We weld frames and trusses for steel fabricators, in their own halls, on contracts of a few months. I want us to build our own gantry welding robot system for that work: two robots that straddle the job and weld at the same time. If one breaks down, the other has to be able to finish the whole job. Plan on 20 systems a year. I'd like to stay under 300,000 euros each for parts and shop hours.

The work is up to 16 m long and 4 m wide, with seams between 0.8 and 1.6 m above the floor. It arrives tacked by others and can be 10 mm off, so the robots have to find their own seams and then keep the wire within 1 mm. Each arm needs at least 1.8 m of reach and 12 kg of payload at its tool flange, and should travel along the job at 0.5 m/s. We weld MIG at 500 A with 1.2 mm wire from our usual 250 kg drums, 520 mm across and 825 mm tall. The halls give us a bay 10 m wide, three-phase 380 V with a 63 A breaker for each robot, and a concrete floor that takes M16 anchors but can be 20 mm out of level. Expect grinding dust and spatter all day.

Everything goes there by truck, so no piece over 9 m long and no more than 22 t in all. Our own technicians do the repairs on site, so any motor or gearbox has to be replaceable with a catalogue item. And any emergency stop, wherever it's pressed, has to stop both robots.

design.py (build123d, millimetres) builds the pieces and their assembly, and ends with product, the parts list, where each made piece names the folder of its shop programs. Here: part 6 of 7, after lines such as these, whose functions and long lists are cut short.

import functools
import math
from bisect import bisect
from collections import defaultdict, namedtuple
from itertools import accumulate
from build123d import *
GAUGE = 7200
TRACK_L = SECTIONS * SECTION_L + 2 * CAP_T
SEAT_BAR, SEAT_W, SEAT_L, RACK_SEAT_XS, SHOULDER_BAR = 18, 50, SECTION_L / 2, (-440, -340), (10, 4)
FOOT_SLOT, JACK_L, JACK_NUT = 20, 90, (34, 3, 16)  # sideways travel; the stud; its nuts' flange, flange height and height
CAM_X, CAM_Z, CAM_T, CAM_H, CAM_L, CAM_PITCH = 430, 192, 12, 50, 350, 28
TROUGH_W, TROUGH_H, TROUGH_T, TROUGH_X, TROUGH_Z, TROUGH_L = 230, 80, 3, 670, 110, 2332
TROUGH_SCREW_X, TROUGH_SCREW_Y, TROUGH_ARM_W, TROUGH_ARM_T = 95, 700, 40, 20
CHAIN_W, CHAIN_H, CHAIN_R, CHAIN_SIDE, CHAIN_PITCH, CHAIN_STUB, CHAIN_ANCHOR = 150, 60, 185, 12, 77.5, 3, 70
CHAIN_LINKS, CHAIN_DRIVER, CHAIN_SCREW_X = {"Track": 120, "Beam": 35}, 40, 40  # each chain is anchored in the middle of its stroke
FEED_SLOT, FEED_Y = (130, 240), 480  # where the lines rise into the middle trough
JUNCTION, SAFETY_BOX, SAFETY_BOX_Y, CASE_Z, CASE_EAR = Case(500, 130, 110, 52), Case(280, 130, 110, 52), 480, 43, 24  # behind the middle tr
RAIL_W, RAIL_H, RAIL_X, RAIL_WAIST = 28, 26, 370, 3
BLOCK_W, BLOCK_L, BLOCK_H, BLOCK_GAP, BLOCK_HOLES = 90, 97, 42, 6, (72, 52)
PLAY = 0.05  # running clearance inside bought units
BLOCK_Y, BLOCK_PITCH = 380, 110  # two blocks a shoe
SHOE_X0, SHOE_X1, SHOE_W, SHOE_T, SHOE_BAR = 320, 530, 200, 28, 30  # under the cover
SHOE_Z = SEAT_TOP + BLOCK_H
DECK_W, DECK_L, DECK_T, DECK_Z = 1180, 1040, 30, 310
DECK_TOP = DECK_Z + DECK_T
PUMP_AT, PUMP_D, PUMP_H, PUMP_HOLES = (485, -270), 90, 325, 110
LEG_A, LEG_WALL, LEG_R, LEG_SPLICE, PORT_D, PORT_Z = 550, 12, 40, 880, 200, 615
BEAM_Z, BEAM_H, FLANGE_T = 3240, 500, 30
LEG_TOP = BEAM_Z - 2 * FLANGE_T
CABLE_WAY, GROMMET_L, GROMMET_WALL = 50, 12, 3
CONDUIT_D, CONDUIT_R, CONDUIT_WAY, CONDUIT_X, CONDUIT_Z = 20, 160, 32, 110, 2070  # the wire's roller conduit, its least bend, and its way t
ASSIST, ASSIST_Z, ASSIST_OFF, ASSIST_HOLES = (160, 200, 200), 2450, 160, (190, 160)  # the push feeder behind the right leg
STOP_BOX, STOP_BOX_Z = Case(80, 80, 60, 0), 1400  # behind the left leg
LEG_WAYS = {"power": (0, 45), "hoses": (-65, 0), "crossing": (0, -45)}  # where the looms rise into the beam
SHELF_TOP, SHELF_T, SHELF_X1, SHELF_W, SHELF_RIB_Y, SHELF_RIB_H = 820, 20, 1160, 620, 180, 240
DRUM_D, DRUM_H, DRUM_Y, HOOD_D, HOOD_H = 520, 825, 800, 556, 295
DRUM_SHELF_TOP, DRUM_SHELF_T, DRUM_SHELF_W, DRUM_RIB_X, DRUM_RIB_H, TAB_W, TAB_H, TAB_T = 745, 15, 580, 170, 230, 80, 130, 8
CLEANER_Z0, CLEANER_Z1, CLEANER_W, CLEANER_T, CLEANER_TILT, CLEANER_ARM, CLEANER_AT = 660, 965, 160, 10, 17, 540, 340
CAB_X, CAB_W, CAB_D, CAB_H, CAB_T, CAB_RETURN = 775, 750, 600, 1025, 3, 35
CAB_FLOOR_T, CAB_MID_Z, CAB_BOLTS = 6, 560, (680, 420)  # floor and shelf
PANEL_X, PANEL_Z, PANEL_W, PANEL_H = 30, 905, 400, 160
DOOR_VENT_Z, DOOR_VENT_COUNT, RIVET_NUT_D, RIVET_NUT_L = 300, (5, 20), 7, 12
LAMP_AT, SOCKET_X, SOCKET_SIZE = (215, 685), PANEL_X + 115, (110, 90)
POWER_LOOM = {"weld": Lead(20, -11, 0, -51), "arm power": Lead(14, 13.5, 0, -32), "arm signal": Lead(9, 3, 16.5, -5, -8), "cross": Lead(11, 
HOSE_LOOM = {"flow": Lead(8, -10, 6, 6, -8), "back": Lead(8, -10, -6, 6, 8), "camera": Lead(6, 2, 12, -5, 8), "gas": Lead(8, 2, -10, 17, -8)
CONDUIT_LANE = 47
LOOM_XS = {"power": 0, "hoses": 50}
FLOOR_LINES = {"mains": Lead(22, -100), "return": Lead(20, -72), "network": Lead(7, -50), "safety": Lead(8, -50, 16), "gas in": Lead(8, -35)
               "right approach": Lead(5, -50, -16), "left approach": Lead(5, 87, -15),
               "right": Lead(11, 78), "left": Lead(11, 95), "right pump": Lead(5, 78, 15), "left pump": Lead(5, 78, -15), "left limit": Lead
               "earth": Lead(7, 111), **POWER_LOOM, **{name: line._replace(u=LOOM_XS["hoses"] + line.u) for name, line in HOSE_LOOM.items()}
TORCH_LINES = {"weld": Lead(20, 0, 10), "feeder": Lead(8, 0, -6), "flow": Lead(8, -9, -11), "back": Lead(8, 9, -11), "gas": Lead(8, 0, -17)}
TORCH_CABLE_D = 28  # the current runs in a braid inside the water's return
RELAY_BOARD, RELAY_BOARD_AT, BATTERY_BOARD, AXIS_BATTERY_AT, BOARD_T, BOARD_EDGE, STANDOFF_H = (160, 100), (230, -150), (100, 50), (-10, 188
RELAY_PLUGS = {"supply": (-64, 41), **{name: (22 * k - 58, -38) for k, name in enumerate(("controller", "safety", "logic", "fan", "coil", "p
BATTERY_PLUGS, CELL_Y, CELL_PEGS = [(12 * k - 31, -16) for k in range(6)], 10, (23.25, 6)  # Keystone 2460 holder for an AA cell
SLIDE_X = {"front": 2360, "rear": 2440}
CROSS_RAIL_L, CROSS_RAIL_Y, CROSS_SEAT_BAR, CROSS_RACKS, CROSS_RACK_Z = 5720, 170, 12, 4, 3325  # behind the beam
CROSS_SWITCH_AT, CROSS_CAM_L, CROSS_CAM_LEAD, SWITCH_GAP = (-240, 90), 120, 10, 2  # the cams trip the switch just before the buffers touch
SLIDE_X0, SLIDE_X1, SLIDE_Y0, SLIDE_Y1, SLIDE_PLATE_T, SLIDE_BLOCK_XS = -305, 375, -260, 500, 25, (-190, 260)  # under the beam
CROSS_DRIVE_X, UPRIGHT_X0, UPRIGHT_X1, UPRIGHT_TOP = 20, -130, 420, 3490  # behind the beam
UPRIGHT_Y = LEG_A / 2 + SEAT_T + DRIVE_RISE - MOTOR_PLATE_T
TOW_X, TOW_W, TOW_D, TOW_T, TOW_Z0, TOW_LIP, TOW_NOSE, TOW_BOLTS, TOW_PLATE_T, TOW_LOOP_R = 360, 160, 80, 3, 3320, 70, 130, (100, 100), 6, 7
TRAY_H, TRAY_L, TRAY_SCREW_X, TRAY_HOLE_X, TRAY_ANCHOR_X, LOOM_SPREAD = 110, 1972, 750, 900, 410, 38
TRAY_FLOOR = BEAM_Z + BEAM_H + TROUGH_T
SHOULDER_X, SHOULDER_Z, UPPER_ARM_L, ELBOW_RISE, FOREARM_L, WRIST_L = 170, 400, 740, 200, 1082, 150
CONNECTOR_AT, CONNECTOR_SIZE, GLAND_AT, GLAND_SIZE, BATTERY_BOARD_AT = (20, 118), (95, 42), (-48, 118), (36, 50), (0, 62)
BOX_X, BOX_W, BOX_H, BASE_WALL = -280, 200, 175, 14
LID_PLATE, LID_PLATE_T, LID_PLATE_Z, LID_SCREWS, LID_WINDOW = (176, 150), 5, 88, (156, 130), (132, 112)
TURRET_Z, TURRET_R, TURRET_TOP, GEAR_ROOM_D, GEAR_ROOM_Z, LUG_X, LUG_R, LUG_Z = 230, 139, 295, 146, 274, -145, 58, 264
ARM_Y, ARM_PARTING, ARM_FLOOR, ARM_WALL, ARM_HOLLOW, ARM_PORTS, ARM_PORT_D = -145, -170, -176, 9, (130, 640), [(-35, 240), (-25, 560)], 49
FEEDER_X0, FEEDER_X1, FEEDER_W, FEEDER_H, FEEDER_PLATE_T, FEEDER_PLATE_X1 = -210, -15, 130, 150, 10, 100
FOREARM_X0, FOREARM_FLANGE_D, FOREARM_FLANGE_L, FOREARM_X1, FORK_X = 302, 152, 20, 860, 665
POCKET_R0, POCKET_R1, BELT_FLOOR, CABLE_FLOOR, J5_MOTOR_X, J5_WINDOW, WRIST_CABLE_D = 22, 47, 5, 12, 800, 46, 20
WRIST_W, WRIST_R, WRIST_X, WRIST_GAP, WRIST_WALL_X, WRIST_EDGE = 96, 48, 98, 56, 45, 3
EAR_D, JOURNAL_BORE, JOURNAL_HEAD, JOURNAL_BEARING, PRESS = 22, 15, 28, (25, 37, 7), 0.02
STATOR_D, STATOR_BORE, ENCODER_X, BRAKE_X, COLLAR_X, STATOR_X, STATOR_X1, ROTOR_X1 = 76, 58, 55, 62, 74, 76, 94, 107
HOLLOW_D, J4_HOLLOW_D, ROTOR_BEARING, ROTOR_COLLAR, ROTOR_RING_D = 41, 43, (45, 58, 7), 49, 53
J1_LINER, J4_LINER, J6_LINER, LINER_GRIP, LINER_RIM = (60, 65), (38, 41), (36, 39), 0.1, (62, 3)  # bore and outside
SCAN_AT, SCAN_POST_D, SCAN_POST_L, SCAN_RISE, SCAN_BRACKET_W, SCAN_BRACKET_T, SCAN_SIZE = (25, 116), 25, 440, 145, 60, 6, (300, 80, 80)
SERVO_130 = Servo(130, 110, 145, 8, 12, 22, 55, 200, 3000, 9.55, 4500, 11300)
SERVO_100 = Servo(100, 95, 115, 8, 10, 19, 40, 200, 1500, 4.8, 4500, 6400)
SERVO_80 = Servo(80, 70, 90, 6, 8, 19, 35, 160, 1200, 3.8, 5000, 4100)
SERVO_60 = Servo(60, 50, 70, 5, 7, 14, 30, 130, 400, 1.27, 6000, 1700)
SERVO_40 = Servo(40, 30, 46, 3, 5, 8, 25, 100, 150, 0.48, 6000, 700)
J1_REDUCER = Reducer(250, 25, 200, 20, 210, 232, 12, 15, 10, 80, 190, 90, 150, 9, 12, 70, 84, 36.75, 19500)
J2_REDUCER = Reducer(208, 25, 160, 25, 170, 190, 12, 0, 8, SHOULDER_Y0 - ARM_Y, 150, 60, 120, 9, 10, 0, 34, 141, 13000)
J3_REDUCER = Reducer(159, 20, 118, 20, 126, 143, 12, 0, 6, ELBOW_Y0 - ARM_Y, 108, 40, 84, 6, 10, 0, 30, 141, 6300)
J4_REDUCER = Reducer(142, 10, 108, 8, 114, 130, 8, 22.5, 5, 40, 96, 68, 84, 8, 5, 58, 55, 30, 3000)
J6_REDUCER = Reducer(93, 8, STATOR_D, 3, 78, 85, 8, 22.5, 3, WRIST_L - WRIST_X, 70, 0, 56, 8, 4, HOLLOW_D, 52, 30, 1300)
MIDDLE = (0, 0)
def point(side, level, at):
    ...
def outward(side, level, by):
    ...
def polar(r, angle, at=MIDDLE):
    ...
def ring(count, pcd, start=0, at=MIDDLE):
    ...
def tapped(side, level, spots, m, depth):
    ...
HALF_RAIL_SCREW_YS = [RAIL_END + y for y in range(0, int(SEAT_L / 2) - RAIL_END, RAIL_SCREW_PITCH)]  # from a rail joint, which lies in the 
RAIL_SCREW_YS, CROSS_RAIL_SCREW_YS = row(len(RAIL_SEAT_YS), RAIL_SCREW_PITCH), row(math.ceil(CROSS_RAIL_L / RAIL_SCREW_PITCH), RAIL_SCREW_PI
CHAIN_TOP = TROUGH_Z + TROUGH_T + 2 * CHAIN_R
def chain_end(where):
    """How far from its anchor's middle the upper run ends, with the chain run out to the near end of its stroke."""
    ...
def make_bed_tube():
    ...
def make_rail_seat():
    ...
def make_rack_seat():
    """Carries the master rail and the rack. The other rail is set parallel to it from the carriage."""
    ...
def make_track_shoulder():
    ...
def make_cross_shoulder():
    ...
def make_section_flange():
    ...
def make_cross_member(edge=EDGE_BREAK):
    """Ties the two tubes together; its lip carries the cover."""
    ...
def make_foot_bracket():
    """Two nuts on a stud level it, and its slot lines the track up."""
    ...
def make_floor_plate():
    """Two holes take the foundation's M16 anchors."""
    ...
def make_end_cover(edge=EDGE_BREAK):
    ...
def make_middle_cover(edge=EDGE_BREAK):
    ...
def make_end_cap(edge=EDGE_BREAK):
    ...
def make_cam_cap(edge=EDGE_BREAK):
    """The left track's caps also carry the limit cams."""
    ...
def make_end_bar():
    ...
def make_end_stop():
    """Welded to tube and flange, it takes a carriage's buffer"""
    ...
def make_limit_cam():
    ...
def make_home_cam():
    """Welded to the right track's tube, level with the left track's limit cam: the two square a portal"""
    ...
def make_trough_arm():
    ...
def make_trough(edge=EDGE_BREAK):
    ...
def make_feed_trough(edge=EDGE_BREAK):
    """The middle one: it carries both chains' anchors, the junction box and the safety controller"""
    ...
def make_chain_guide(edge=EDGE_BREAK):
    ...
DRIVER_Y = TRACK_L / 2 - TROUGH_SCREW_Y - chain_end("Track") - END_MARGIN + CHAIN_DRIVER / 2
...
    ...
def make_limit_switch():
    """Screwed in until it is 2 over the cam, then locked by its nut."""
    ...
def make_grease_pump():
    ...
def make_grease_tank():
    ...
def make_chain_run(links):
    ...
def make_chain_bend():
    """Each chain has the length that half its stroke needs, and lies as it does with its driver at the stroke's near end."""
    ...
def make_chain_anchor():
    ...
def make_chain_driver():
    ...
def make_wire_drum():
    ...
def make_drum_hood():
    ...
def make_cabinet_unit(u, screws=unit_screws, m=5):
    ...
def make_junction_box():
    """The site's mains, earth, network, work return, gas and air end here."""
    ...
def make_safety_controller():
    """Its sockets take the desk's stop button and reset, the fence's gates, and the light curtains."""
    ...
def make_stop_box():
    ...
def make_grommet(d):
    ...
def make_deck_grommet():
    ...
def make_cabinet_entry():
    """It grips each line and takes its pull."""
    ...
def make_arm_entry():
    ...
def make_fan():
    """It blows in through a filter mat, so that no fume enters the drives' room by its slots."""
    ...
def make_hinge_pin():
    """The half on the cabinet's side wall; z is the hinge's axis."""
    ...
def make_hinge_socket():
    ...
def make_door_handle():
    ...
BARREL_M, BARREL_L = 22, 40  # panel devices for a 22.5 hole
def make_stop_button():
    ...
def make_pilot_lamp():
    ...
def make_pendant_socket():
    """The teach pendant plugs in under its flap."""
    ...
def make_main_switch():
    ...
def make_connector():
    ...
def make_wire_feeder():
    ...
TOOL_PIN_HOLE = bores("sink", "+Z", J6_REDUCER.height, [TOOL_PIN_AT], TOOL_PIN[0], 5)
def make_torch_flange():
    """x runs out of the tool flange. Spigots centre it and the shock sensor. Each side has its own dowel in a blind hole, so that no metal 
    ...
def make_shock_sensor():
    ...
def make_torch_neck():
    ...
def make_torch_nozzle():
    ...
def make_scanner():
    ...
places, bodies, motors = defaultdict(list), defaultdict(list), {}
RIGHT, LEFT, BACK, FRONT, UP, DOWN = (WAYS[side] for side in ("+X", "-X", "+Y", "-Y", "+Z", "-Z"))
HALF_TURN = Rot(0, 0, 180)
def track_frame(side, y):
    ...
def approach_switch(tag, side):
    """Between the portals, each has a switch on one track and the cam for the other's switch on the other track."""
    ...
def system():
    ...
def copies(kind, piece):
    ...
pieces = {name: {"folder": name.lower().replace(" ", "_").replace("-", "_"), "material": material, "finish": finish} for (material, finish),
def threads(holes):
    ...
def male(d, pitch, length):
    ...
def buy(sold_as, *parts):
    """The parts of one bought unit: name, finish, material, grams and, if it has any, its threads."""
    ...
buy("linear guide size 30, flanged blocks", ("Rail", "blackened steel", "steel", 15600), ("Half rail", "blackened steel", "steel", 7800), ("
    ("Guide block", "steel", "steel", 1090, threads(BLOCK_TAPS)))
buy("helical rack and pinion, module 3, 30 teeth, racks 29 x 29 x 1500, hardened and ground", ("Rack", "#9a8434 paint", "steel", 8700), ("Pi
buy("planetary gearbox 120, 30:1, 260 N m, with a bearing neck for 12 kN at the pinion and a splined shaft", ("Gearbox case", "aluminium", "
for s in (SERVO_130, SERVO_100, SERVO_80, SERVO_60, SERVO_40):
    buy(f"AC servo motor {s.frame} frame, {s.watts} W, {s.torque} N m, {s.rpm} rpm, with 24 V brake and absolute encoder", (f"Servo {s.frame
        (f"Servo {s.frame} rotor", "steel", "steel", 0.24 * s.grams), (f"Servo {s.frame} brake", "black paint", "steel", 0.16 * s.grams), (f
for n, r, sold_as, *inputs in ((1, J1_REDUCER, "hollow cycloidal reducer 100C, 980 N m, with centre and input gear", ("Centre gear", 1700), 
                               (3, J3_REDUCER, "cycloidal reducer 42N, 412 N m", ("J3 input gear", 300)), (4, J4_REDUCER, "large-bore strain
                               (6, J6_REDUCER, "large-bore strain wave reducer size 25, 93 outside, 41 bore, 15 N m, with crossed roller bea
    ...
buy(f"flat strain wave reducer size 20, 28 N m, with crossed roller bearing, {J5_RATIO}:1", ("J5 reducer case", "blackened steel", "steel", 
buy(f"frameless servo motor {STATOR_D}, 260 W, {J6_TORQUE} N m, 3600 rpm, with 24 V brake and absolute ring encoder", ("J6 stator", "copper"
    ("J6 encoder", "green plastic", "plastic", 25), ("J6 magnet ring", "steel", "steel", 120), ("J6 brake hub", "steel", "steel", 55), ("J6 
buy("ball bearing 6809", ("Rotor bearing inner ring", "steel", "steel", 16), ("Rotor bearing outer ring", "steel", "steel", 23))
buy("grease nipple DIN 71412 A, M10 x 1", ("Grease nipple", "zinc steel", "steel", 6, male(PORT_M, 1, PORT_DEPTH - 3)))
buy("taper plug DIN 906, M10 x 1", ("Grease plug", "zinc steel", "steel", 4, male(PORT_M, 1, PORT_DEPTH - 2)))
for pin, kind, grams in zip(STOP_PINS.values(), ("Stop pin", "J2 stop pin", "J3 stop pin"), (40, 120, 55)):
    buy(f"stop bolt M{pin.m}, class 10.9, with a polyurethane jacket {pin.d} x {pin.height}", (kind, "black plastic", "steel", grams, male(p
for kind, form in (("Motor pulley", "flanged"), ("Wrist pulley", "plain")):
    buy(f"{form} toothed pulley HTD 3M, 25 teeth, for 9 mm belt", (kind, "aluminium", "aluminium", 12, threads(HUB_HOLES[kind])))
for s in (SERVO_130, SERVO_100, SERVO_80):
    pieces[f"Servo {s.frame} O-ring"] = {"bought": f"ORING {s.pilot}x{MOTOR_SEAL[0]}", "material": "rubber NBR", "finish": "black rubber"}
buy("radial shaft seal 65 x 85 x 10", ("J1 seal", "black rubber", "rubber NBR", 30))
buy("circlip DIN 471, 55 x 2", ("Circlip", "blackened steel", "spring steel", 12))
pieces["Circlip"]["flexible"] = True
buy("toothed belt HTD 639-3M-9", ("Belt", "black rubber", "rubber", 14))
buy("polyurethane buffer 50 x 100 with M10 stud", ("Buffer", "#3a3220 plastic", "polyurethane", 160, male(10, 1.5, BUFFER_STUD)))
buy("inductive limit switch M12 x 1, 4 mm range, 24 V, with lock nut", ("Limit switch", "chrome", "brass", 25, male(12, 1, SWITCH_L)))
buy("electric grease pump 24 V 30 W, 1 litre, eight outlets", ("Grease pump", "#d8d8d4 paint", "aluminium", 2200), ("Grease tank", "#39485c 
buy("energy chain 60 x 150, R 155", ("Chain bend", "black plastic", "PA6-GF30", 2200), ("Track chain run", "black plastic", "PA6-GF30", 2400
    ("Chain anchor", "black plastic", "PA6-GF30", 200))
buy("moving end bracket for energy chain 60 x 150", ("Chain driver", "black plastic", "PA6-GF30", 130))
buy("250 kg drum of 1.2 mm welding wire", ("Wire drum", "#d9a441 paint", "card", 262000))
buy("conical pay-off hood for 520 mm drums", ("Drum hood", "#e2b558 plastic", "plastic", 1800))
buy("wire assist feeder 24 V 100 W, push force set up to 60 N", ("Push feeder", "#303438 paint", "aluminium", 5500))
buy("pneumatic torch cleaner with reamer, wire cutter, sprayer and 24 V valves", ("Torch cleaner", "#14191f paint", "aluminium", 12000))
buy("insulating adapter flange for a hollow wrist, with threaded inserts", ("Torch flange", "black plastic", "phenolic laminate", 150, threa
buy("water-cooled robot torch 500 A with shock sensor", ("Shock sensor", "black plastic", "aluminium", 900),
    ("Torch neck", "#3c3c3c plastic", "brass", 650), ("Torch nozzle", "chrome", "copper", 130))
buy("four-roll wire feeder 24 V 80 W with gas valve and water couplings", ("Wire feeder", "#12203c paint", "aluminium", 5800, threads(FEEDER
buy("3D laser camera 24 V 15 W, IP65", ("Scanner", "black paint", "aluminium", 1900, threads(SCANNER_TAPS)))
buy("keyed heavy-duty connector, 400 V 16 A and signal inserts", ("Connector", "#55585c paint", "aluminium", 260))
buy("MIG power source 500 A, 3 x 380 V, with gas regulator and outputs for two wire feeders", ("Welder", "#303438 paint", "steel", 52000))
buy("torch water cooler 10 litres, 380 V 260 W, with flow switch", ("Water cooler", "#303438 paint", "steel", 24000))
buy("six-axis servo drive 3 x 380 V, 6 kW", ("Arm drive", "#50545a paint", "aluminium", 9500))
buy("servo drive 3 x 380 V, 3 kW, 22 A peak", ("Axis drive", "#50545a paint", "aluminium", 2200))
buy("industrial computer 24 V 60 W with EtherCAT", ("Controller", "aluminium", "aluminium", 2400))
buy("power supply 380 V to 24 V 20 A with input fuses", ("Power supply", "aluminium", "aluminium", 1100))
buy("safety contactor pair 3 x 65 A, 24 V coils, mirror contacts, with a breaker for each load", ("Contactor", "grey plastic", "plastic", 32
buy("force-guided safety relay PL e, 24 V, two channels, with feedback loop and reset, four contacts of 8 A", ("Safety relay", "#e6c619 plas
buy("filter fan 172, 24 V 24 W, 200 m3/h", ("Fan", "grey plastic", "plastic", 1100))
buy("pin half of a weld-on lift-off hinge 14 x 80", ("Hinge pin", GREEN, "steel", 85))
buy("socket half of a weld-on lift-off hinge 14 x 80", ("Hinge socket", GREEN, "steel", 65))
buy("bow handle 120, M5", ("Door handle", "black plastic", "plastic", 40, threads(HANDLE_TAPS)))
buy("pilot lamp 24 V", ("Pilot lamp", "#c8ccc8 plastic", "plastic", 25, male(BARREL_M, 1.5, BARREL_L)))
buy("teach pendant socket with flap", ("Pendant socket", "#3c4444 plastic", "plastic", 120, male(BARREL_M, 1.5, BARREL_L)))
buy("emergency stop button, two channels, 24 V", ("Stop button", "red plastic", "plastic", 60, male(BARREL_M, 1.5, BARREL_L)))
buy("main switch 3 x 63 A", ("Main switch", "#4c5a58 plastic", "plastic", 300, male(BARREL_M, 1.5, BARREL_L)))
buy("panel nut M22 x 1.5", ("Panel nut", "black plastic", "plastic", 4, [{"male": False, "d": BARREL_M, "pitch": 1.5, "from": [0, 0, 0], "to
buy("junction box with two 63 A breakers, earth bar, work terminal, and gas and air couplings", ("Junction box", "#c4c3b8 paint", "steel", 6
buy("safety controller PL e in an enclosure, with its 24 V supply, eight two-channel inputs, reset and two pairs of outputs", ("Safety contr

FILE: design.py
buy("enclosure for one emergency stop button", ("Stop box", "#e6c619 plastic", "plastic", 180, [{"male": False, "d": BARREL_M, "pitch": 1.5, "from": [0, 0, STOP_BOX.depth], "to": [0, 0, STOP_BOX.depth - BARREL_L - 2]}]))
buy("flange nut DIN 6923 M16", ("Flange nut", "zinc steel", "steel", 45, threads(tapped("+Z", JACK_NUT[2], [MIDDLE], 16, JACK_NUT[2]))))
for kind, sold_as, grams in (("Grommet", "cable grommet 50", 10), ("Conduit grommet", "cable grommet 32", 6), ("Deck grommet", "oval cable grommet 250 x 60", 28),
                             ("Cabinet entry", "cable entry plate 250 x 60 with strain relief", 130), ("Arm entry", "cable entry plate 36 x 50 with strain relief", 12)):
    buy(sold_as, (kind, "black rubber", "rubber EPDM", grams))
buy("flush rivet nut M5", ("Rivet nut", "zinc steel", "steel", 2, threads(tapped("+Z", 0, [MIDDLE], 5, RIVET_NUT_L))))
buy("earth weld stud M6", ("Earth stud", "copper", "steel", 4, [{"male": True, "d": 6, "pitch": 1, "from": [0, 0, EARTH_FOOT], "to": [0, 0, EARTH_L]}]))
buy("hexagon spacer M3 x 12", ("Spacer", "brass", "brass", 2, male(3, 0.5, 5) + threads(SPACER_HOLES)))
pieces.update({"Journal bearing inner ring": {"bought": "BEARING 6805"}, "Journal bearing outer ring": {"bought": "BEARING 6805"}})
STANDARDS = {"Screw": "ISO4762", "Button screw": "ISO7380", "Bolt": "ISO4017", "Set screw": "ISO4026", "Nut": "ISO4032", "Washer": "ISO7089", "Dowel": "ISO2338", "Stud": "ROD"}

# ================================================================ Cables and hoses
# Most lie in troughs, legs, beams and links; those on the decks and along the arms lie open. Their ties and clips aren't drawn
# A way is a list of corners: (body, point in the product's frame) and, where it isn't the cable's least, the radius of the bend.
Corner = namedtuple("Corner", "body at radius")
cables = []


def via(job, *points, radius=0):
    return [Corner(job.body, Vector(job.spot(p)), radius) for p in points]


def beside(way, across, u, v):
    """The same way for a cable that lies u across and v above the middle of its loom."""
    legs = [(b.at - a.at).normalized() for a, b in zip(way, way[1:])]
    shift, out = across * u + legs[0].cross(across) * v, []
    for corner, before, after in zip(way, legs[:1] + legs, legs + legs[-1:]):
        mitre = before + after
        place = shift - before * (shift.dot(mitre) / before.dot(mitre))
        out.append(corner._replace(at=corner.at + place))
        shift = place - after * place.dot(after)
    return out


def cable(d, way, finish="black rubber"):
    legs = [b.at - a.at for a, b in zip(way, way[1:])]
    lengths = [leg.length * (2 if k in (0, len(legs) - 1) else 1) for k, leg in enumerate(legs)]
    stations = [(way[0].body, way[0].at, legs[0])]
    for k, (corner, before, after) in enumerate(zip(way[1:], legs, legs[1:])):
        reach = max(corner.radius, 3.2 * d) * math.tan(math.radians(before.get_angle(after)) / 2)
        reach = min(max(reach, d), 0.49 * lengths[k], 0.49 * lengths[k + 1])
        stations += [(corner.body, corner.at - before.normalized() * reach, before), (corner.body, corner.at + after.normalized() * reach, after)]
    stations.append((way[-1].body, way[-1].at, legs[-1]))
    cables.append({"d": d, "finish": finish, "through": [[body, [round(v, 1) for v in at], [round(v, 3) for v in heading.normalized()]] for body, at, heading in stations]})


def motor_cable(d, way, name):
    """Power, brake and encoder cores in one sheath, which parts for the motor's two sockets."""
    job, s = motors[name]
    power, signal, off = 0.45 * s.length, 0.91 * s.length, 0.72 * s.frame + 5 * d
    cable(d, way + via(job, (off, 0, power), (0.72 * s.frame, 0, power)), "orange rubber")
    cable(d / 2, via(job, (0.72 * s.frame, 0, power + 0.8 * d), (off, 0, power + 0.8 * d), (off, 0, signal), (0.6 * s.frame, 0, signal)), "green rubber")


def top_of(unit, x=0, y=0):
    return Vector(unit.at[0] + x, unit.at[1] + y, unit.z + unit.h)


def back_of(unit, x, z):
    return Vector(unit.at[0] + x, unit.at[1] + unit.d / 2, z)

def slot(name, z):
    """A line's place in the cabinet's cable slot."""
    return Vector(CAB_CABLE_AT[0] + FLOOR_LINES[name].u, CAB_CABLE_AT[1] - FLOOR_LINES[name].v, z)


SWITCH_BACK = Vector(SWITCH_X, BARREL_L - CAB_D / 2 - CAB_T, PANEL_Z)


def plug(name, pair=0):
    """A pair of pins on the relay board."""
    return Vector(*RELAY_BOARD_AT, CAB_MID_TOP + STANDOFF_H + BOARD_T) + Vector(RELAY_PLUGS[name]) + RIGHT * (2.5 + 10 * pair)


def wire_cabinet(box):
    def arch(d, start, end, level):
        cable(d, via(box, start, (start.X, start.Y, level), (end.X, end.Y, level), end), "grey rubber")

    def device(d, back, way, end):
        """From the back of a device in the wall to the top of a unit."""
        cable(d, via(box, back, Vector(back) + way * 60, (end.X, end.Y, Vector(back).Z + 30), end), "grey rubber")

    def stud(name, turn=0):
        side, level, at = EARTH_STUDS[name]
        return point(side, outward(side, level, EARTH_FOOT + 2), polar(5, turn, at))

    # Mains: the 24 V supply hangs on the main switch itself, so that the safety relay can close the contactors.
    for d, end, level in ((14, top_of(CONTACTOR, 60, -30), 985), (7, top_of(SUPPLY, -15, 45), 965)):
        cable(d, via(box, SWITCH_BACK, (SWITCH_X, -40, level), (end.X, end.Y, level), end), "grey rubber")
    for k, unit in enumerate((ARM_DRIVE, *AXIS_DRIVES)):
        arch(8, top_of(CONTACTOR, 12 * k - 60, 12 * k - 45), top_of(unit, 0, 12 * k - 40), 870 + 12 * k)
        arch(5, top_of(CONTROLLER, 0, 30 + 12 * k), top_of(unit, 15, -70), 845 + 6 * k)  # EtherCAT
        arch(5, plug("logic"), top_of(unit, -25, -60), 950 + 6 * k)
        arch(6, top_of(SAFETY_RELAY, -12, 10 * k - 45), top_of(unit, -15, -80), 920 + 6 * k)  # brakes' supply and safe torque off
    for d, start, way, end in ((12, top_of(CONTACTOR, -20, 40), "weld", back_of(WELDER, -90, 420)), (7, top_of(CONTACTOR, -50, 40), "flow", back_of(COOLER, 90, 370)),
                               (5, top_of(CONTROLLER, -20, 70), "return", back_of(WELDER, -130, 460))):
        cable(d, via(box, start, (start.X, start.Y, 800 + 2 * d), slot(way, 800 + 2 * d), slot(way, 520), (end.X, slot(way, 0).Y, end.Z), end), "grey rubber")

    # 24 V: every branch leaves the relay board by a fuse of its own.
    arch(8, top_of(SUPPLY, 15, -25), plug("supply", 0.5), 760)
    arch(5, plug("controller"), top_of(CONTROLLER, 0, -40), 800)
    arch(6, plug("safety"), top_of(SAFETY_RELAY, 12, -45), 730)
    arch(4, top_of(CONTROLLER, 20, -60), plug("coil"), 815)
    cable(4, via(box, plug("fan"), (plug("fan").X, plug("fan").Y, FAN_AT[1]), (CAB_W / 2 - FAN_T - 40, *FAN_AT), (CAB_W / 2 - FAN_T, *FAN_AT)), "grey rubber")
    for k, unit in enumerate(AXIS_DRIVES):
        arch(2, Vector(*AXIS_BATTERY_AT, CAB_MID_TOP + STANDOFF_H + BOARD_T) + Vector(BATTERY_PLUGS[k]), top_of(unit, 20, 40), 785 + 4 * k)

    # The stop circuit
    arch(7, top_of(SAFETY_RELAY, 12, 15), top_of(CONTACTOR, -75, -55), 740)  # a coil on each channel, and the mirror contacts back
    arch(5, top_of(SAFETY_RELAY, 0, -30), top_of(CONTROLLER, 20, -20), 820)
    device(5, (CAB_W / 2 - BARREL_L, *STOP_BUTTON_AT), LEFT, top_of(SAFETY_RELAY, 12, 0))
    device(4, point("Y", BARREL_L - CAB_D / 2, LAMP_AT), BACK, top_of(SAFETY_RELAY, 12, -30))
    for end in (top_of(CONTROLLER, -20, -60), top_of(SAFETY_RELAY, 12, -15)):  # the pendant's data, and its stop and enabling switches
        device(5, (SOCKET_X, SWITCH_BACK.Y, PANEL_Z), BACK, end)

    # Earth; the leads to door, panel and lid are long enough to open them.
    for turn, way in ((180, [(200, -60, 960), (SWITCH_X + 20, -100, 930), SWITCH_BACK]), (90, [(345, 220, 620), (345, 220, 850), (290, 230, 850), stud("door") + FRONT * 50, stud("door")]),
                      (270, [(300, -240, 620), (300, -240, 850), stud("panel") + BACK * 60, stud("panel")]), (0, [(340, 30, 800), (60, -60, 1020), stud("lid") + DOWN * 60, stud("lid")]),
                      (135, [(300, 20, 780), slot("earth", 780), slot("earth", -90), stud("shelf") + DOWN * 66, stud("shelf")])):
        cable(FLOOR_LINES["earth"].d, via(box, stud("deck", turn), stud("deck", turn) + UP * 50, *way), "#7fae2a rubber")


def wire_arm(links):
    """Returns the ways of the torch's lines from the base's entry to the feeder. Bows give each joint's range its slack; they keep to the upper arm's side, clear of the scanner."""
    base, turret, upper, elbow, forearm, wrist, tool = links
    tag, plate = base.body.split()[0], BOX_X + 14
    side = Vector(base.way(BACK))
    (low_x, low_z), (high_x, high_z) = ARM_PORTS
    foot = via(base, (plate, *CONNECTOR_AT), (plate + 45, *CONNECTOR_AT), (-165, 14, 55), (0, 14, 55), radius=32) + via(turret, (0, 14, TURRET_TOP + 10))
    hollow = (via(turret, (0, 14, 350), (0, -20, 560), (20, -60, 790), radius=50)
              + via(upper, (low_x, -75, 400), (low_x, -75, low_z), (low_x, ARM_Y - 50, low_z), (high_x, ARM_Y - 50, high_z), (high_x, ARM_Y + 60, high_z), (high_x, 50, high_z - 30), radius=32)
              + via(elbow, (0, 50, -115), radius=32))
    for y, z in BATTERY_PLUGS:
        socket = point("+X", BOX_X + STANDOFF_H + BOARD_T, (BATTERY_BOARD_AT[0] + y, BATTERY_BOARD_AT[1] + z))
        cable(2, via(base, socket, socket + RIGHT * 35, (-165, 14, 55)), "red rubber")
    turns = [(0, 0), *ring(6, 15)]
    near = lambda k: beside(foot, side, *turns[k])
    far = lambda k: beside(foot + hollow, side, *turns[k])
    motor_cable(7, near(2) + via(turret, (-5, 25, 345), (-40, 75, 385), (-195, 75, 385)), f"{tag} J1")
    motor_cable(7, near(6) + via(turret, (0, 20, 440), (60, 55, 528)), f"{tag} J2")
    cable(5, near(5) + via(turret, (0, 10, 400), (SCAN_AT[0] - 25, SCAN_AT[1], 560), (SCAN_AT[0] - 45, SCAN_AT[1], 720), (SCAN_AT[0] - 45, SCAN_AT[1], TURRET_TOP + SCAN_POST_L + SCAN_RISE - SCAN_SIZE[2] / 2)))
    motor_cable(7, far(0) + via(elbow, (-90, 92, -65)), f"{tag} J3")
    motor_cable(6, far(1) + via(elbow, (85, 90, -70), (125, 139, 90)), f"{tag} J4")

    # In the J4 liner the wrist's two leads lie over the torch cable, which then winds through the forearm: it slides out as J5 bends.
    over, under = J4_LINER[0] / 2 - 5, (TORCH_CABLE_D - J4_LINER[0]) / 2 + 1.5
    through = lambda y: (via(elbow, (115, y - 45, -105), (100, y - 45, ELBOW_RISE + over), (140, y, ELBOW_RISE + over))
                         + via(forearm, (FOREARM_X0 + 40, y, over), (FOREARM_X0 + 100, y, 40), (FORK_X, y, 40)))
    cable(4, far(3) + through(-3) + via(forearm, (J5_MOTOR_X - 60, -10, 0), (J5_MOTOR_X - SERVO_40.frame / 2, -10, 0)), "orange rubber")
    cable(4, far(4) + through(3) + via(forearm, (WRIST_CABLE_AT[0], 10, 0), (WRIST_CABLE_AT[0], CHEEK_OUT - 4, 0), (FOREARM_L, CHEEK_OUT - 4, 0))
          + via(wrist, (0, WRIST_LEAD_AT[0], 0), (0, *WRIST_LEAD_AT), (ENCODER_X, *WRIST_LEAD_AT)), "orange rubber")
    cable(TORCH_CABLE_D, via(elbow, (FEEDER_X1 + 25, 0, ELBOW_RISE), (100, 0, ELBOW_RISE + under))
          + via(forearm, (FOREARM_X0 + 50, 0, under), (450, -32, -12), (560, 30, -14), (FORK_X + 30, 0, -37), (FOREARM_X1 + 30, 0, -37), radius=120)
          + via(wrist, (-85, 0, 0), (WRIST_WALL_X + 20, 0, 0), radius=120) + via(tool, (35, 0, 0)))
    package = (via(base, (BOX_X - 40, *GLAND_AT), (plate + 28, *GLAND_AT), (-165, -13, 45), (0, -13, 45), radius=75)
               + via(turret, (0, -13, 350), (0, -85, 530), (-260, -90, 620), (-280, -90, 860), radius=80) + via(upper, (-150, -100, 520), radius=80)
               + via(elbow, (-350, -50, -20), (-350, 0, ELBOW_RISE - 50), (FEEDER_X0, 0, ELBOW_RISE - 50), radius=80))
    return {name: beside(package, side, line.u, line.v) for name, line in TORCH_LINES.items()}


def grease_lines(job, side):
    """From the pump through the deck to the free end of each travel block. Racks and cross guides are greased by hand."""
    under, over, port, end = SHOE_Z + 15, SHOE_Z + SHOE_T + 6, SHOE_Z - 8, (BLOCK_PITCH + BLOCK_L) / 2
    outlet = polar(38, 60 * side, (PUMP_AT[0], side * PUMP_AT[1]))
    blocks = [(i, j, outer) for j in (-1, 1) for i in (-1, 1) for outer in (0, 1)]
    for k, ((i, j, outer), (u, v)) in enumerate(zip(blocks, ring(len(blocks), 28, 200, DECK_CABLE_AT))):
        x, y, level = i * RAIL_X, j * (190 + 6 * outer), DECK_TOP + 30 + 7 * k
        across = [(u, v, under)] if i > 0 else [(u, v, DECK_Z - 10), (RAIL_X, y, DECK_Z - 10), (-u, y, DECK_Z - 10), (-u, y, under)]
        if outer:
            last = [(x, j * (BLOCK_Y - end - 30), over), (x, j * (BLOCK_Y + end + 20), over), (x, j * (BLOCK_Y + end + 20), port), (x, j * (BLOCK_Y + end), port)]
        else:
            last = [(x, j * (BLOCK_Y - end - 20), port), (x, j * (BLOCK_Y - end), port)]
        cable(4, via(job, (*outlet, level), (u, v, level), *across, (x, y, under), *last), "#d8d8d4 plastic")


def limit_lines(job, tag, side, way_of):
    """A lead for each switch, down through the deck and along under the cover's lip."""
    out, top = -side if tag == "front" else side, SHOE_Z + SHOE_T
    for k, (switch, j) in enumerate([("limit", out), ("approach", -out)][:1 + approach_switch(tag, side)]):
        x, y = DECK_CABLE_AT[0] + 6 * k, DECK_CABLE_AT[1]
        cable(5, way_of(switch, 6 * k) + via(job, (x, y, DECK_TOP + 100), (x, y, top - 18), (CAM_X, 0.4 * j * BLOCK_Y, top - 18), (CAM_X, 0.65 * j * BLOCK_Y, top + 14), (CAM_X, j * (BLOCK_Y - 6), top + 14)))


def wire_portal(site, tag, portal, links):
    right, left = portal.at(track_frame(1, 0)), portal.at(track_frame(-1, 0))
    box, slide = right.at(Pos(CAB_X, 0, SHELF_TOP)), portal.at(Pos(SLIDE_X[tag], 0, 0), f"{tag} slide")
    floor, base, elbow = site.at(Pos(GAUGE / 2 + TROUGH_X, TRACK_L / 2, TROUGH_Z + TROUGH_T)), links[0], links[3]
    out, mid, hy = -1 if tag == "front" else 1, CHAIN_H / 2, CAB_CABLE_AT[1]
    wire_cabinet(box)
    torch = wire_arm(links)

    def leaving(name, start, level, down_to=SHELF_TOP - 100):
        """From a unit's top or back, down through the cabinet's floor."""
        clear_of_it = (start.X, start.Y, level) if start.Z > CAB_MID_Z else (start.X, slot(name, 0).Y, start.Z)
        return via(box, start, clear_of_it, slot(name, level), slot(name, down_to - SHELF_TOP))

    def chain_way(where, anchor, driver, glides):
        """From a chain's anchor to its driver, both frames with the chain toward -y. A long upper run sinks and glides on the lower."""
        r, high, glide = CHAIN_R - mid, 2 * CHAIN_R - mid, CHAIN_H + mid
        loop, stub = -CHAIN_ANCHOR / 2 - CHAIN_LINKS[where] * CHAIN_PITCH - r, -chain_end(where)
        way = via(anchor, (0, CHAIN_ANCHOR + 60, mid)) + via(anchor, (0, loop, mid), (0, loop, high), radius=r + 5)
        if glides:
            way += via(anchor, (0, stub + 110, high), (0, stub + 330, glide), radius=r) + via(driver, (0, -350, glide - 2 * CHAIN_R), (0, -130, -mid), radius=r)
        return way + via(driver, (0, CHAIN_DRIVER / 2, -mid), radius=r)

    # From the junction box and the safety controller up into the trough, and through the track's chain
    turned = HALF_TURN if out > 0 else Location()
    towed = chain_way("Track", floor.at(turned * Pos(0, -TROUGH_SCREW_Y, 0)), right.at(Pos(TROUGH_X, -out * DRIVER_Y, CHAIN_TOP) * turned), out < 0)

    def track_chain(x, gland, layer=0):
        low = layer - 45
        return via(floor, (TROUGH_W / 2, gland, low), (x, gland, low), (x, out * (FEED_Y - 70), low)) + beside(towed, RIGHT, x, out * layer)[:-1]

    for name, gland, layer, way in (("mains", 60 * out, 0, [slot("mains", 960), (SWITCH_X - 20, -100, 960), SWITCH_BACK]), ("return", 100 * out, 0, [slot("return", 170), back_of(WELDER, -110, 330) + BACK * 63, back_of(WELDER, -110, 330)]),
                                    ("network", 140 * out, 10, [slot("network", 950), top_of(CONTROLLER) + UP * 184, top_of(CONTROLLER)]), ("gas in", 180 * out, 0, [slot("gas in", 90), back_of(WELDER, -130, 150) + BACK * 63, back_of(WELDER, -130, 150)]),
                                    ("safety", SAFETY_BOX_Y - 126 + 6 * out, -10, [slot("safety", 750), top_of(SAFETY_RELAY, 0, 45) + UP * 84, top_of(SAFETY_RELAY, 0, 45)])):
        x, y, z = CAB_X + slot(name, 0).X, slot(name, 0).Y, CHAIN_TOP - mid - layer
        back = [(x, -DRIVER_Y - 100, z), (x, -DRIVER_Y - 100, z + 150), (x, y, z + 150)] if out > 0 else [(x, y, z)]
        cable(FLOOR_LINES[name].d, track_chain(x - TROUGH_X, gland, layer) + via(right, *back) + via(box, *way))
    if out < 0:
        cable(8, via(floor, *((TROUGH_W / 2 + JUNCTION.depth / 2, y, -30) for y in (JUNCTION.length / 2, SAFETY_BOX_Y - SAFETY_BOX.length / 2))))  # the safety controller's mains

    # Two looms to the arm: into the leg's port, up the leg, out of the beam's roof, through the chain, and down behind the tow post
    tow, high = TOW_WAYS[0][1], TRAY_FLOOR + 2 * CHAIN_R - mid
    along = Rot(0, 0, -90)
    carried = chain_way("Beam", portal.at(Pos(TRAY_ANCHOR_X, 0, TRAY_FLOOR) * along), slide.at(Pos(DRIVER_X, 0, TRAY_FLOOR + 2 * CHAIN_R) * along), True)[:-1]
    turning = DRIVER_X + CHAIN_DRIVER / 2 + TOW_LOOP_R + 15

    def into_leg(job, y, across, gate, level):
        """From beside the leg through the middle of its port, up to the leg's middle."""
        return via(job, (across, y * gate, level), (across, y * 45, level + (PORT_Z - 10 - level) * (gate - 45) / (gate - LEG_A / 2)), radius=85)

    def loom(kind, line):
        k = 1 if kind == "power" else -1
        x, (roof, y), gate, level = CAB_X + CAB_CABLE_AT[0] + LOOM_XS[kind], ROOF_WAYS[k > 0], 468 - 28 * k, DECK_TOP + 170
        rise = (via(right, (x, hy, SHELF_TOP - 120), (x, hy, level), (430, gate, level), radius=85) + into_leg(right, 1, LEG_WAYS[kind][0], gate, level)
                + via(right, (*LEG_WAYS[kind], LEG_TOP - 400), (*LEG_WAYS[kind], BEAM_Z + 200), radius=85)
                + via(portal, (roof, y, BEAM_Z + 200), (roof, y, TRAY_FLOOR + 66), (roof - 190, y, TRAY_FLOOR + 66), (roof - 500, y, TRAY_FLOOR + mid), radius=64))
        fall = (via(slide, (turning, y, tow), (TOW_X + y, y, tow), (TOW_X + y, UPRIGHT_Y + 90, tow), (TOW_X + y, UPRIGHT_Y + 90, UPRIGHT_TOP + 200), radius=TOW_LOOP_R)
                + via(base, (-TOW_X - y, UPRIGHT_Y + 90, GLAND_AT[1]), (BOX_X - 165 - y, 230, GLAND_AT[1]), radius=85))
        flat = beside(carried + via(slide, (turning, 0, high), radius=TOW_LOOP_R), FRONT, line.flat, line.layer)
        return beside(rise, RIGHT, line.u, line.v) + flat + beside(fall, FRONT, line.u, line.v)

    starts = {"weld": (back_of(WELDER, -70, 300), 160), "flow": (back_of(COOLER, 100, 120), 60), "back": (back_of(COOLER, 100, 90), 45), "gas": (back_of(WELDER, -90, 130), 70), "feeder": (back_of(WELDER, -50, 200), 120),
              "arm power": (top_of(ARM_DRIVE, 60, 85), 945), "arm signal": (top_of(ARM_DRIVE, 30, 85), 930), "camera": (top_of(CONTROLLER, -20, 20), 905), "cross": (top_of(AXIS_DRIVES[1], 0, 65), 915),
              "cross limit": (top_of(CONTROLLER, 20, 40), 890)}
    plugs = {"arm power": 18, "camera": 0, "arm signal": -18}
    for kind, lines in (("power", POWER_LOOM), ("hoses", HOSE_LOOM)):
        behind = BOX_X - 165 - (LOOM_SPREAD if kind == "power" else -LOOM_SPREAD)
        for name, line in lines.items():
            way = leaving(name, *starts[name])[:-1] + loom(kind, line)[1:]
            if name == "cross":
                motor_cable(line.d, way[:-2] + via(slide, (TOW_X - 40, UPRIGHT_Y + 230, UPRIGHT_TOP + 30)), f"{tag} cross drive")
            elif name == "cross limit":
                x, y = CROSS_SWITCH_AT
                cable(line.d, way[:-1] + via(base, (-x, SLIDE_Y1 - 100, 60), (-x, y, 60), (-x, y, 24)))
            elif name in plugs:
                at = CONNECTOR_AT[0] + plugs[name], CONNECTOR_AT[1]
                cable(line.d, way + via(base, (behind, *at), (BOX_X - LID_PLATE_T - 28, *at)))
            else:
                cable(line.d, way + via(base, (behind, GLAND_AT[0] + TORCH_LINES[name].u, GLAND_AT[1] + TORCH_LINES[name].v)) + torch[name][1:], "blue rubber" if name in ("flow", "back") else "black rubber")

    # The wire runs on rollers in a conduit of its own, in wide bends: to the push feeder, over the beam, through the chain, and in a free bow to the arm's feeder.
    y, coupling, lane = LEG_A / 2 + ASSIST_OFF, ASSIST[1] / 2 + 20, -TROUGH_SCREW_X + 5
    hood = [(0, out * DRUM_Y, DRUM_SHELF_TOP + DRUM_H + HOOD_H)]
    hood += [(0, -DRUM_Y, CONDUIT_Z), (CONDUIT_X, -y, CONDUIT_Z), (CONDUIT_X, y, CONDUIT_Z)] if out < 0 else [(0, DRUM_Y, CONDUIT_Z - 90), (CONDUIT_X, y, CONDUIT_Z + 130)]
    cable(CONDUIT_D, via(right, *hood, (CONDUIT_X, y, ASSIST_Z - coupling), radius=CONDUIT_R), "#d8d8d4 plastic")
    way = (via(right, (CONDUIT_X, y, ASSIST_Z + coupling), (CONDUIT_X, y, TRAY_FLOOR + mid), radius=CONDUIT_R)
           + via(portal, (GAUGE / 2 - 450, lane, TRAY_FLOOR + mid), (TRAY_ANCHOR_X + 600, lane, TRAY_FLOOR + mid), radius=CONDUIT_R) + beside(carried, FRONT, CONDUIT_LANE, 0)
           + via(slide, (DRIVER_X + 240, -CONDUIT_LANE, high), (TOW_X + TOW_W / 2 + 15, UPRIGHT_Y + 105, high), radius=CONDUIT_R)
           + via(base, (-TOW_X - TOW_W / 2 - 15, UPRIGHT_Y + 105, 950), (-640, 220, 1400), radius=2 * CONDUIT_R) + via(elbow, (-560, 0, ELBOW_RISE), (FEEDER_X0 - 22, 0, ELBOW_RISE), radius=CONDUIT_R))
    cable(CONDUIT_D, way, "#d8d8d4 plastic")
    corner, flank = LEG_A / 2 + 5, (CONDUIT_X + ASSIST[0] / 2, LEG_A / 2 + 60, ASSIST_Z - 50)
    cable(6, leaving("push feeder", back_of(WELDER, -135, 240), 170) + via(right, (corner, corner, SHELF_TOP - 100), (corner, corner, ASSIST_Z - 150), (corner, *flank[1:]), flank))

    # The right carriage: travel drive, switches, grease pump and torch cleaner
    low, edge = DECK_TOP + 45, DECK_L / 2 - 10
    to_motor = lambda job, y: via(job, (-400, y * edge, low), (PINION_X - 150, y * 250, low + 185))
    to_pump = lambda job, side: via(job, (PUMP_AT[0], side * (PUMP_AT[1] + 150), low + 30), (PUMP_AT[0], side * (PUMP_AT[1] + 38), low + 30))
    to_cleaner = lambda k, j: (via(right, (450, j * (edge - 16 * k), low), (-305 - 16 * k, j * (edge - 16 * k), low), (-305 - 16 * k, j * 300, low + 150), (-305 - 16 * k, j * 290, CLEANER_Z1))
                               + via(right.at(CLEANER_FRAME.location), (110 + 25 * k, -110 * j, 50), (110 + 25 * k, -42 * j, 50)))
    motor_cable(11, leaving("right", top_of(AXIS_DRIVES[2], 0, 65), 860, low) + via(right, (450, edge, low)) + to_motor(right, 1), f"{tag} right drive")
    cable(5, leaving("right pump", plug("pumps"), 755, low + 30) + via(right, (PUMP_AT[0], 150, low + 30)) + to_pump(right, 1)[1:])
    cable(6, leaving("cleaner", top_of(CONTROLLER, 20, 60), 835, low - 14) + to_cleaner(1, 1))
    limit_lines(right, tag, 1, lambda switch, aside: leaving(f"right {switch}", top_of(CONTROLLER, -20, 45 + aside), 880 + aside, DECK_TOP + 200) + via(right, (DECK_CABLE_AT[0] + aside, 150, DECK_TOP + 200)))
    air = CHAIN_W / 2 - 30
    cable(8, track_chain(air, 220 * out) + via(right, (TROUGH_X + air, -out * (edge - 32), CHAIN_TOP - mid), (DECK_W / 2 + 20, -out * (edge - 32), low)) + to_cleaner(2, -out), "blue rubber")

    # The left carriage's lines cross inside the beam.
    def crossing(name, start, level):
        x, y, deck = CAB_X + CAB_CABLE_AT[0] + 93, hy + 8, DECK_TOP + 80
        way = (via(right, (x, y, SHELF_TOP - 120), (x, y, deck), (450, 490, deck), radius=50) + into_leg(right, 1, 60, 490, deck)
               + via(right, (*LEG_WAYS["crossing"], 1200), (*LEG_WAYS["crossing"], BEAM_Z + 300), (-300, -105, BEAM_Z + 300), radius=50)
               + via(left, (-300, 105, BEAM_Z + 300), (*LEG_WAYS["power"], BEAM_Z + 300), (*LEG_WAYS["power"], STOP_BOX_Z), radius=50) + into_leg(left, -1, 0, 470, deck)[::-1])
        return leaving(name, start, level)[:-1] + beside(way, RIGHT, FLOOR_LINES[name].u - 93, FLOOR_LINES[name].v + 8)[1:]

    motor_cable(11, crossing("left", top_of(AXIS_DRIVES[0], 0, 65), 895) + to_motor(left, -1), f"{tag} left drive")
    cable(5, crossing("left pump", plug("pumps", 1), 770) + via(left, (PUMP_AT[0], -470, low + 30)) + to_pump(left, -1)[1:])
    limit_lines(left, tag, -1, lambda switch, aside: crossing(f"left {switch}", top_of(CONTROLLER, 20, 80 - aside), 790 + aside) + via(left, (DECK_CABLE_AT[0] + aside, -450, DECK_TOP + 100)))
    cable(5, crossing("left stop", top_of(SAFETY_RELAY, 12, 45), 725)[:-2] + via(left, (0, 0, STOP_BOX_Z), (0, -LEG_A / 2, STOP_BOX_Z)))
    grease_lines(right, 1)
    grease_lines(left, -1)


if __name__ == "__main__":
    site, portals = system()
    for tag, (job, links) in portals.items():
        wire_portal(site, tag, job, links)
    assembly = Compound(children=[
        *copies("Floor plate", make_floor_plate()),  # Floor plate
        *copies("Bed tube", make_bed_tube()),  # Bed tube
        *copies("Cross member", make_cross_member()),  # Cross member
        *copies("Section flange", make_section_flange()),  # Section flange
        *copies("Rack seat", make_rack_seat()),  # Rack seat
        *copies("Rail seat", make_rail_seat()),  # Rail seat
        *copies("Track shoulder", make_track_shoulder()),  # Track shoulder
        *copies("Foot bracket", make_foot_bracket()),  # Foot bracket
        *copies("End stop", make_end_stop()),  # End stop
        *copies("Home cam", make_home_cam()),  # Home cam
        *copies("Shoe", make_shoe()),  # Shoe
        *copies("Shoe post", make_shoe_post()),  # Shoe post
        *copies("Approach cam", make_approach_cam()),  # Approach cam
        *copies("End cover", make_end_cover()),  # End cover
        *copies("Middle cover", make_middle_cover()),  # Middle cover
        *copies("Cam cap", make_cam_cap()),  # Cam cap
        *copies("End bar", make_end_bar()),  # End bar
        *copies("Limit cam", make_limit_cam()),  # Limit cam
        *copies("Trough arm", make_trough_arm()),  # Trough arm
        *copies("End cap", make_end_cap()),  # End cap
        *copies("Trough", make_trough()),  # Trough
        *copies("Feed trough", make_feed_trough()),  # Feed trough
        *copies("Chain guide", make_chain_guide()),  # Chain guide
        *copies("Deck", make_deck()),  # Deck
        *copies("Motor plate", make_motor_plate()),  # Motor plate
        *copies("End disc", make_end_disc()),  # End disc
        *copies("Tow bracket", make_tow_bracket()),  # Tow bracket
        *copies("Leg base", make_leg_base()),  # Leg base
        *copies("Leg shell", make_leg_shell()),  # Leg shell
        *copies("Leg tube", make_leg_tube()),  # Leg tube
        *copies("Feeder leg tube", make_feeder_leg_tube()),  # Feeder leg tube
        *copies("Conduit leg tube", make_conduit_leg_tube()),  # Conduit leg tube
        *copies("Leg flange", make_leg_flange()),  # Leg flange
        *copies("Foot gusset", make_foot_gusset()),  # Foot gusset
        *copies("Leg rib", make_leg_rib()),  # Leg rib
        *copies("Side rib", make_side_rib()),  # Side rib
        *copies("Haunch cheek", make_haunch_cheek()),  # Haunch cheek
        *copies("Haunch plate", make_haunch_plate()),  # Haunch plate
        *copies("Cabinet shelf", make_cabinet_shelf()),  # Cabinet shelf
        *copies("Cabinet rib", make_cabinet_rib()),  # Cabinet rib
        *copies("Drum shelf", make_drum_shelf()),  # Drum shelf
        *copies("Drum rib", make_drum_rib()),  # Drum rib
        *copies("Drum tab", make_drum_tab()),  # Drum tab
        *copies("Cleaner bracket", make_cleaner_bracket()),  # Cleaner bracket
        *copies("Cleaner strut", make_cleaner_strut()),  # Cleaner strut
        *copies("Beam tube", make_beam_tube()),  # Beam tube
        *copies("Diaphragm", make_diaphragm()),  # Diaphragm
        *copies("Beam end", make_beam_end()),  # Beam end
        *copies("Beam end plate", make_beam_end_plate()),  # Beam end plate
        *copies("Hand hole cover", make_hand_hole_cover()),  # Hand hole cover
        *copies("Beam flange", make_beam_flange()),  # Beam flange
        *copies("Beam rib", make_beam_rib()),  # Beam rib
        *copies("Stop block", make_stop_block()),  # Stop block
        *copies("Cross cam", make_cross_cam()),  # Cross cam
        *copies("Cross rail seat", make_cross_rail_seat()),  # Cross rail seat
        *copies("Cross shoulder", make_cross_shoulder()),  # Cross shoulder
        *copies("Cross rack seat", make_cross_rack_seat()),  # Cross rack seat
        *copies("Slide plate", make_slide_plate()),  # Slide plate
        *copies("Upright", make_upright()),  # Upright
        *copies("Tray", make_tray()),  # Tray
        *copies("Tow post", make_tow_post()),  # Tow post
        *copies("Tow arm", make_tow_arm()),  # Tow arm
        *copies("Tow plate", make_tow_plate()),  # Tow plate
        *copies("Arm base", make_arm_base()),  # Arm base
        *copies("Turret", make_turret()),  # Turret
        *copies("J1 liner", make_j1_liner()),  # J1 liner
        *copies("J1 stop", make_j1_stop()),  # J1 stop
        *copies("J2 stop", make_j2_stop()),  # J2 stop
        *copies("J3 stop", make_j3_stop()),  # J3 stop
        *copies("Upper arm", make_upper_arm()),  # Upper arm
        *copies("Elbow housing", make_elbow_housing()),  # Elbow housing
        *copies("Forearm", make_forearm()),  # Forearm
        *copies("J4 wheel", make_j4_wheel()),  # J4 wheel
        *copies("Gear cover", make_gear_cover()),  # Gear cover
        *copies("J4 pinion", make_j4_pinion()),  # J4 pinion
        *copies("J4 liner", make_j4_liner()),  # J4 liner
        *copies("Belt cheek", make_belt_cheek()),  # Belt cheek
        *copies("Cable cheek", make_cable_cheek()),  # Cable cheek
        *copies("Tension plate", make_tension_plate()),  # Tension plate
        *copies("Wrist body", make_wrist_body()),  # Wrist body
        *copies("Rotor shaft", make_rotor_shaft()),  # Rotor shaft
        *copies("J6 liner", make_j6_liner()),  # J6 liner
        *copies("Wrist journal", make_wrist_journal()),  # Wrist journal
        *copies("Cheek cover", make_cheek_cover()),  # Cheek cover
        *copies("Feeder plate", make_feeder_plate()),  # Feeder plate
        *copies("Scanner post", make_scanner_post()),  # Scanner post
        *copies("Scanner bracket", make_scanner_bracket()),  # Scanner bracket
        *copies("Connector plate", make_connector_plate()),  # Connector plate

        *copies("Battery board", make_battery_board()),  # Battery board
        *copies("Cabinet shell", make_cabinet_shell()),  # Cabinet shell
        *copies("Cabinet floor", make_cabinet_floor()),  # Cabinet floor
        *copies("Hold-down bar", make_hold_down_bar()),  # Hold-down bar
        *copies("Baffle", make_baffle()),  # Baffle
        *copies("Cabinet deck", make_cabinet_deck()),  # Cabinet deck
        *copies("Relay board", make_relay_board()),  # Relay board
        *copies("Cabinet panel", make_cabinet_panel()),  # Cabinet panel
        *copies("Cabinet door", make_cabinet_door()),  # Cabinet door
        *copies("Cabinet lid", make_cabinet_lid()),  # Cabinet lid
        *copies("Rail", make_rail(-SEAT_L / 2, SEAT_L / 2, RAIL_SCREW_YS)),  # Rail
        *copies("Half rail", make_rail(0, SEAT_L / 2, HALF_RAIL_SCREW_YS)),  # Half rail
        *copies("Rack", make_rack()),  # Rack
        *copies("Guide block", make_guide_block()),  # Guide block
        *copies("Buffer", make_buffer()),  # Buffer
        *copies("Limit switch", make_limit_switch()),  # Limit switch
        *copies("Chain anchor", make_chain_anchor()),  # Chain anchor
        *copies("Chain driver", make_chain_driver()),  # Chain driver
        *copies("Track chain run", make_chain_run(CHAIN_LINKS["Track"])),  # Track chain run
        *copies("Chain bend", make_chain_bend()),  # Chain bend
        *copies("Junction box", make_junction_box()),  # Junction box
        *copies("Safety controller", make_safety_controller()),  # Safety controller
        *copies("Stop box", make_stop_box()),  # Stop box
        *copies("Grommet", make_grommet(CABLE_WAY)),  # Grommet
        *copies("Gearbox output", make_gearbox_output()),  # Gearbox output
        *copies("Gearbox sun", make_gearbox_sun()),  # Gearbox sun
        *copies("Gearbox case", make_gearbox_case()),  # Gearbox case
        *copies("Pinion", make_pinion()),  # Pinion
        *copies("Servo 130 stator", make_servo_stator(SERVO_130)),  # Servo 130 stator
        *copies("Servo 130 rotor", make_servo_rotor(SERVO_130)),  # Servo 130 rotor
        *copies("Servo 130 brake", make_servo_brake(SERVO_130)),  # Servo 130 brake
        *copies("Servo 130 encoder", make_servo_encoder(SERVO_130)),  # Servo 130 encoder
        *copies("Grease pump", make_grease_pump()),  # Grease pump
        *copies("Grease tank", make_grease_tank()),  # Grease tank
        *copies("Earth stud", make_earth_stud()),  # Earth stud
        *copies("Conduit grommet", make_grommet(CONDUIT_WAY)),  # Conduit grommet
        *copies("Cross rail", make_rail(-CROSS_RAIL_L / 2, CROSS_RAIL_L / 2, CROSS_RAIL_SCREW_YS)),  # Cross rail
        *copies("Beam chain run", make_chain_run(CHAIN_LINKS["Beam"])),  # Beam chain run
        *copies("J1 seal", make_j1_seal()),  # J1 seal
        *copies("Grease nipple", make_grease_nipple()),  # Grease nipple
        *copies("Grease plug", make_grease_plug()),  # Grease plug
        *copies("Stop pin", make_stop_pin(1)),  # Stop pin
        *copies("J2 stop pin", make_stop_pin(2)),  # J2 stop pin
        *copies("J3 stop pin", make_stop_pin(3)),  # J3 stop pin
        *copies("J1 reducer output", make_reducer_output(J1_REDUCER)),  # J1 reducer output
        *copies("Centre gear", make_centre_gear()),  # Centre gear
        *copies("J1 reducer case", make_reducer_case(J1_REDUCER)),  # J1 reducer case
        *copies("J1 O-ring", make_o_ring(J1_REDUCER)),  # J1 O-ring
        *copies("Servo 100 stator", make_servo_stator(SERVO_100)),  # Servo 100 stator
        *copies("Servo 100 rotor", make_servo_rotor(SERVO_100)),  # Servo 100 rotor
        *copies("Servo 100 brake", make_servo_brake(SERVO_100)),  # Servo 100 brake
        *copies("Servo 100 encoder", make_servo_encoder(SERVO_100)),  # Servo 100 encoder
        *copies("Servo 100 O-ring", make_motor_o_ring(SERVO_100)),  # Servo 100 O-ring
        *copies("J1 input gear", make_j1_input_gear()),  # J1 input gear
        *copies("J2 reducer output", make_reducer_output(J2_REDUCER)),  # J2 reducer output
        *copies("J2 reducer case", make_reducer_case(J2_REDUCER)),  # J2 reducer case
        *copies("J2 O-ring", make_o_ring(J2_REDUCER)),  # J2 O-ring
        *copies("Servo 130 O-ring", make_motor_o_ring(SERVO_130)),  # Servo 130 O-ring
        *copies("J2 input gear", make_input_gear("J2 input gear", J2_REDUCER, SERVO_130, J2_MOTOR_Z)),  # J2 input gear
        *copies("J3 reducer output", make_reducer_output(J3_REDUCER)),  # J3 reducer output
        *copies("J3 reducer case", make_reducer_case(J3_REDUCER)),  # J3 reducer case
        *copies("J3 O-ring", make_o_ring(J3_REDUCER)),  # J3 O-ring
        *copies("Servo 80 stator", make_servo_stator(SERVO_80)),  # Servo 80 stator
        *copies("Servo 80 rotor", make_servo_rotor(SERVO_80)),  # Servo 80 rotor
        *copies("Servo 80 brake", make_servo_brake(SERVO_80)),  # Servo 80 brake
        *copies("Servo 80 encoder", make_servo_encoder(SERVO_80)),  # Servo 80 encoder
        *copies("Servo 80 O-ring", make_motor_o_ring(SERVO_80)),  # Servo 80 O-ring
        *copies("J3 input gear", make_input_gear("J3 input gear", J3_REDUCER, SERVO_80, J3_MOTOR_Z)),  # J3 input gear
        *copies("J4 reducer output", make_reducer_output(J4_REDUCER)),  # J4 reducer output
        *copies("J4 wave generator", make_j4_wave_generator()),  # J4 wave generator
        *copies("J4 reducer case", make_reducer_case(J4_REDUCER)),  # J4 reducer case
        *copies("Circlip", make_circlip()),  # Circlip
        *copies("Servo 60 stator", make_servo_stator(SERVO_60)),  # Servo 60 stator
        *copies("Servo 60 rotor", make_servo_rotor(SERVO_60)),  # Servo 60 rotor
        *copies("Servo 60 brake", make_servo_brake(SERVO_60)),  # Servo 60 brake
        *copies("Servo 60 encoder", make_servo_encoder(SERVO_60)),  # Servo 60 encoder
        *copies("Servo 40 stator", make_servo_stator(SERVO_40)),  # Servo 40 stator
        *copies("Servo 40 rotor", make_servo_rotor(SERVO_40)),  # Servo 40 rotor
        *copies("Servo 40 brake", make_servo_brake(SERVO_40)),  # Servo 40 brake
        *copies("Servo 40 encoder", make_servo_encoder(SERVO_40)),  # Servo 40 encoder
        *copies("Motor pulley", make_pulley("Motor pulley")),  # Motor pulley
        *copies("Rotor bearing inner ring", make_bearing_inner(ROTOR_BEARING)),  # Rotor bearing inner ring
        *copies("Rotor bearing outer ring", make_bearing_outer(ROTOR_BEARING)),  # Rotor bearing outer ring
        *copies("J6 stator", make_ring(STATOR_BORE, STATOR_D - 2 * PLAY, STATOR_X, STATOR_X1)),  # J6 stator
        *copies("J6 brake", make_ring(ROTOR_RING_D + 2 * PLAY, STATOR_D - 2 * PLAY, BRAKE_X, STATOR_X)),  # J6 brake
        *copies("J6 brake hub", make_ring(ROTOR_BEARING[0] - PRESS, ROTOR_RING_D, BRAKE_X, COLLAR_X)),  # J6 brake hub
        *copies("J6 encoder", make_ring(ROTOR_RING_D + 1, STATOR_D - 2 * PLAY, ENCODER_X, BRAKE_X)),  # J6 encoder
        *copies("J6 encoder ring", make_ring(ROTOR_BEARING[0] - PRESS, ROTOR_RING_D, ENCODER_X, BRAKE_X)),  # J6 encoder ring
        *copies("J6 magnet ring", make_ring(ROTOR_BEARING[0] + PLAY, STATOR_BORE - 1, STATOR_X + 0.5, STATOR_X1)),  # J6 magnet ring
        *copies("J6 reducer output", make_reducer_output(J6_REDUCER, TOOL_PIN_HOLE)),  # J6 reducer output
        *copies("J6 wave generator", make_j6_wave_generator()),  # J6 wave generator
        *copies("J6 reducer case", make_reducer_case(J6_REDUCER)),  # J6 reducer case
        *copies("J5 reducer output", make_j5_output()),  # J5 reducer output
        *copies("J5 wave generator", make_j5_wave_generator()),  # J5 wave generator
        *copies("J5 reducer case", make_j5_case()),  # J5 reducer case
        *copies("Wrist pulley", make_pulley("Wrist pulley")),  # Wrist pulley
        *copies("Belt", make_belt()),  # Belt
        *copies("Journal bearing inner ring", make_bearing_inner(JOURNAL_BEARING)),  # Journal bearing inner ring
        *copies("Journal bearing outer ring", make_bearing_outer(JOURNAL_BEARING)),  # Journal bearing outer ring
        *copies("Torch flange", make_torch_flange()),  # Torch flange
        *copies("Shock sensor", make_shock_sensor()),  # Shock sensor
        *copies("Torch neck", make_torch_neck()),  # Torch neck
        *copies("Torch nozzle", make_torch_nozzle()),  # Torch nozzle
        *copies("Wire feeder", make_wire_feeder()),  # Wire feeder
        *copies("Scanner", make_scanner()),  # Scanner
        *copies("Arm entry", make_arm_entry()),  # Arm entry
        *copies("Connector", make_connector()),  # Connector
        *copies("Spacer", make_spacer()),  # Spacer
        *copies("Rivet nut", make_rivet_nut()),  # Rivet nut
        *copies("Cabinet entry", make_cabinet_entry()),  # Cabinet entry
        *copies("Deck grommet", make_deck_grommet()),  # Deck grommet
        *copies("Welder", make_cabinet_unit(WELDER, rear_screws, 6)),  # Welder
        *copies("Water cooler", make_cabinet_unit(COOLER, rear_screws, 6)),  # Water cooler
        *copies("Arm drive", make_cabinet_unit(ARM_DRIVE)),  # Arm drive
        *copies("Controller", make_cabinet_unit(CONTROLLER)),  # Controller
        *copies("Axis drive", make_cabinet_unit(AXIS_DRIVES[0])),  # Axis drive
        *copies("Power supply", make_cabinet_unit(SUPPLY)),  # Power supply
        *copies("Contactor", make_cabinet_unit(CONTACTOR)),  # Contactor
        *copies("Safety relay", make_cabinet_unit(SAFETY_RELAY)),  # Safety relay
        *copies("Main switch", make_main_switch()),  # Main switch
        *copies("Pendant socket", make_pendant_socket()),  # Pendant socket
        *copies("Pilot lamp", make_pilot_lamp()),  # Pilot lamp
        *copies("Panel nut", make_ring(BARREL_M, 30, -7, 0)),  # Panel nut
        *copies("Stop button", make_stop_button()),  # Stop button
        *copies("Fan", make_fan()),  # Fan
        *copies("Hinge pin", make_hinge_pin()),  # Hinge pin
        *copies("Hinge socket", make_hinge_socket()),  # Hinge socket
        *copies("Door handle", make_door_handle()),  # Door handle
        *copies("Wire drum", make_wire_drum()),  # Wire drum
        *copies("Drum hood", make_drum_hood()),  # Drum hood
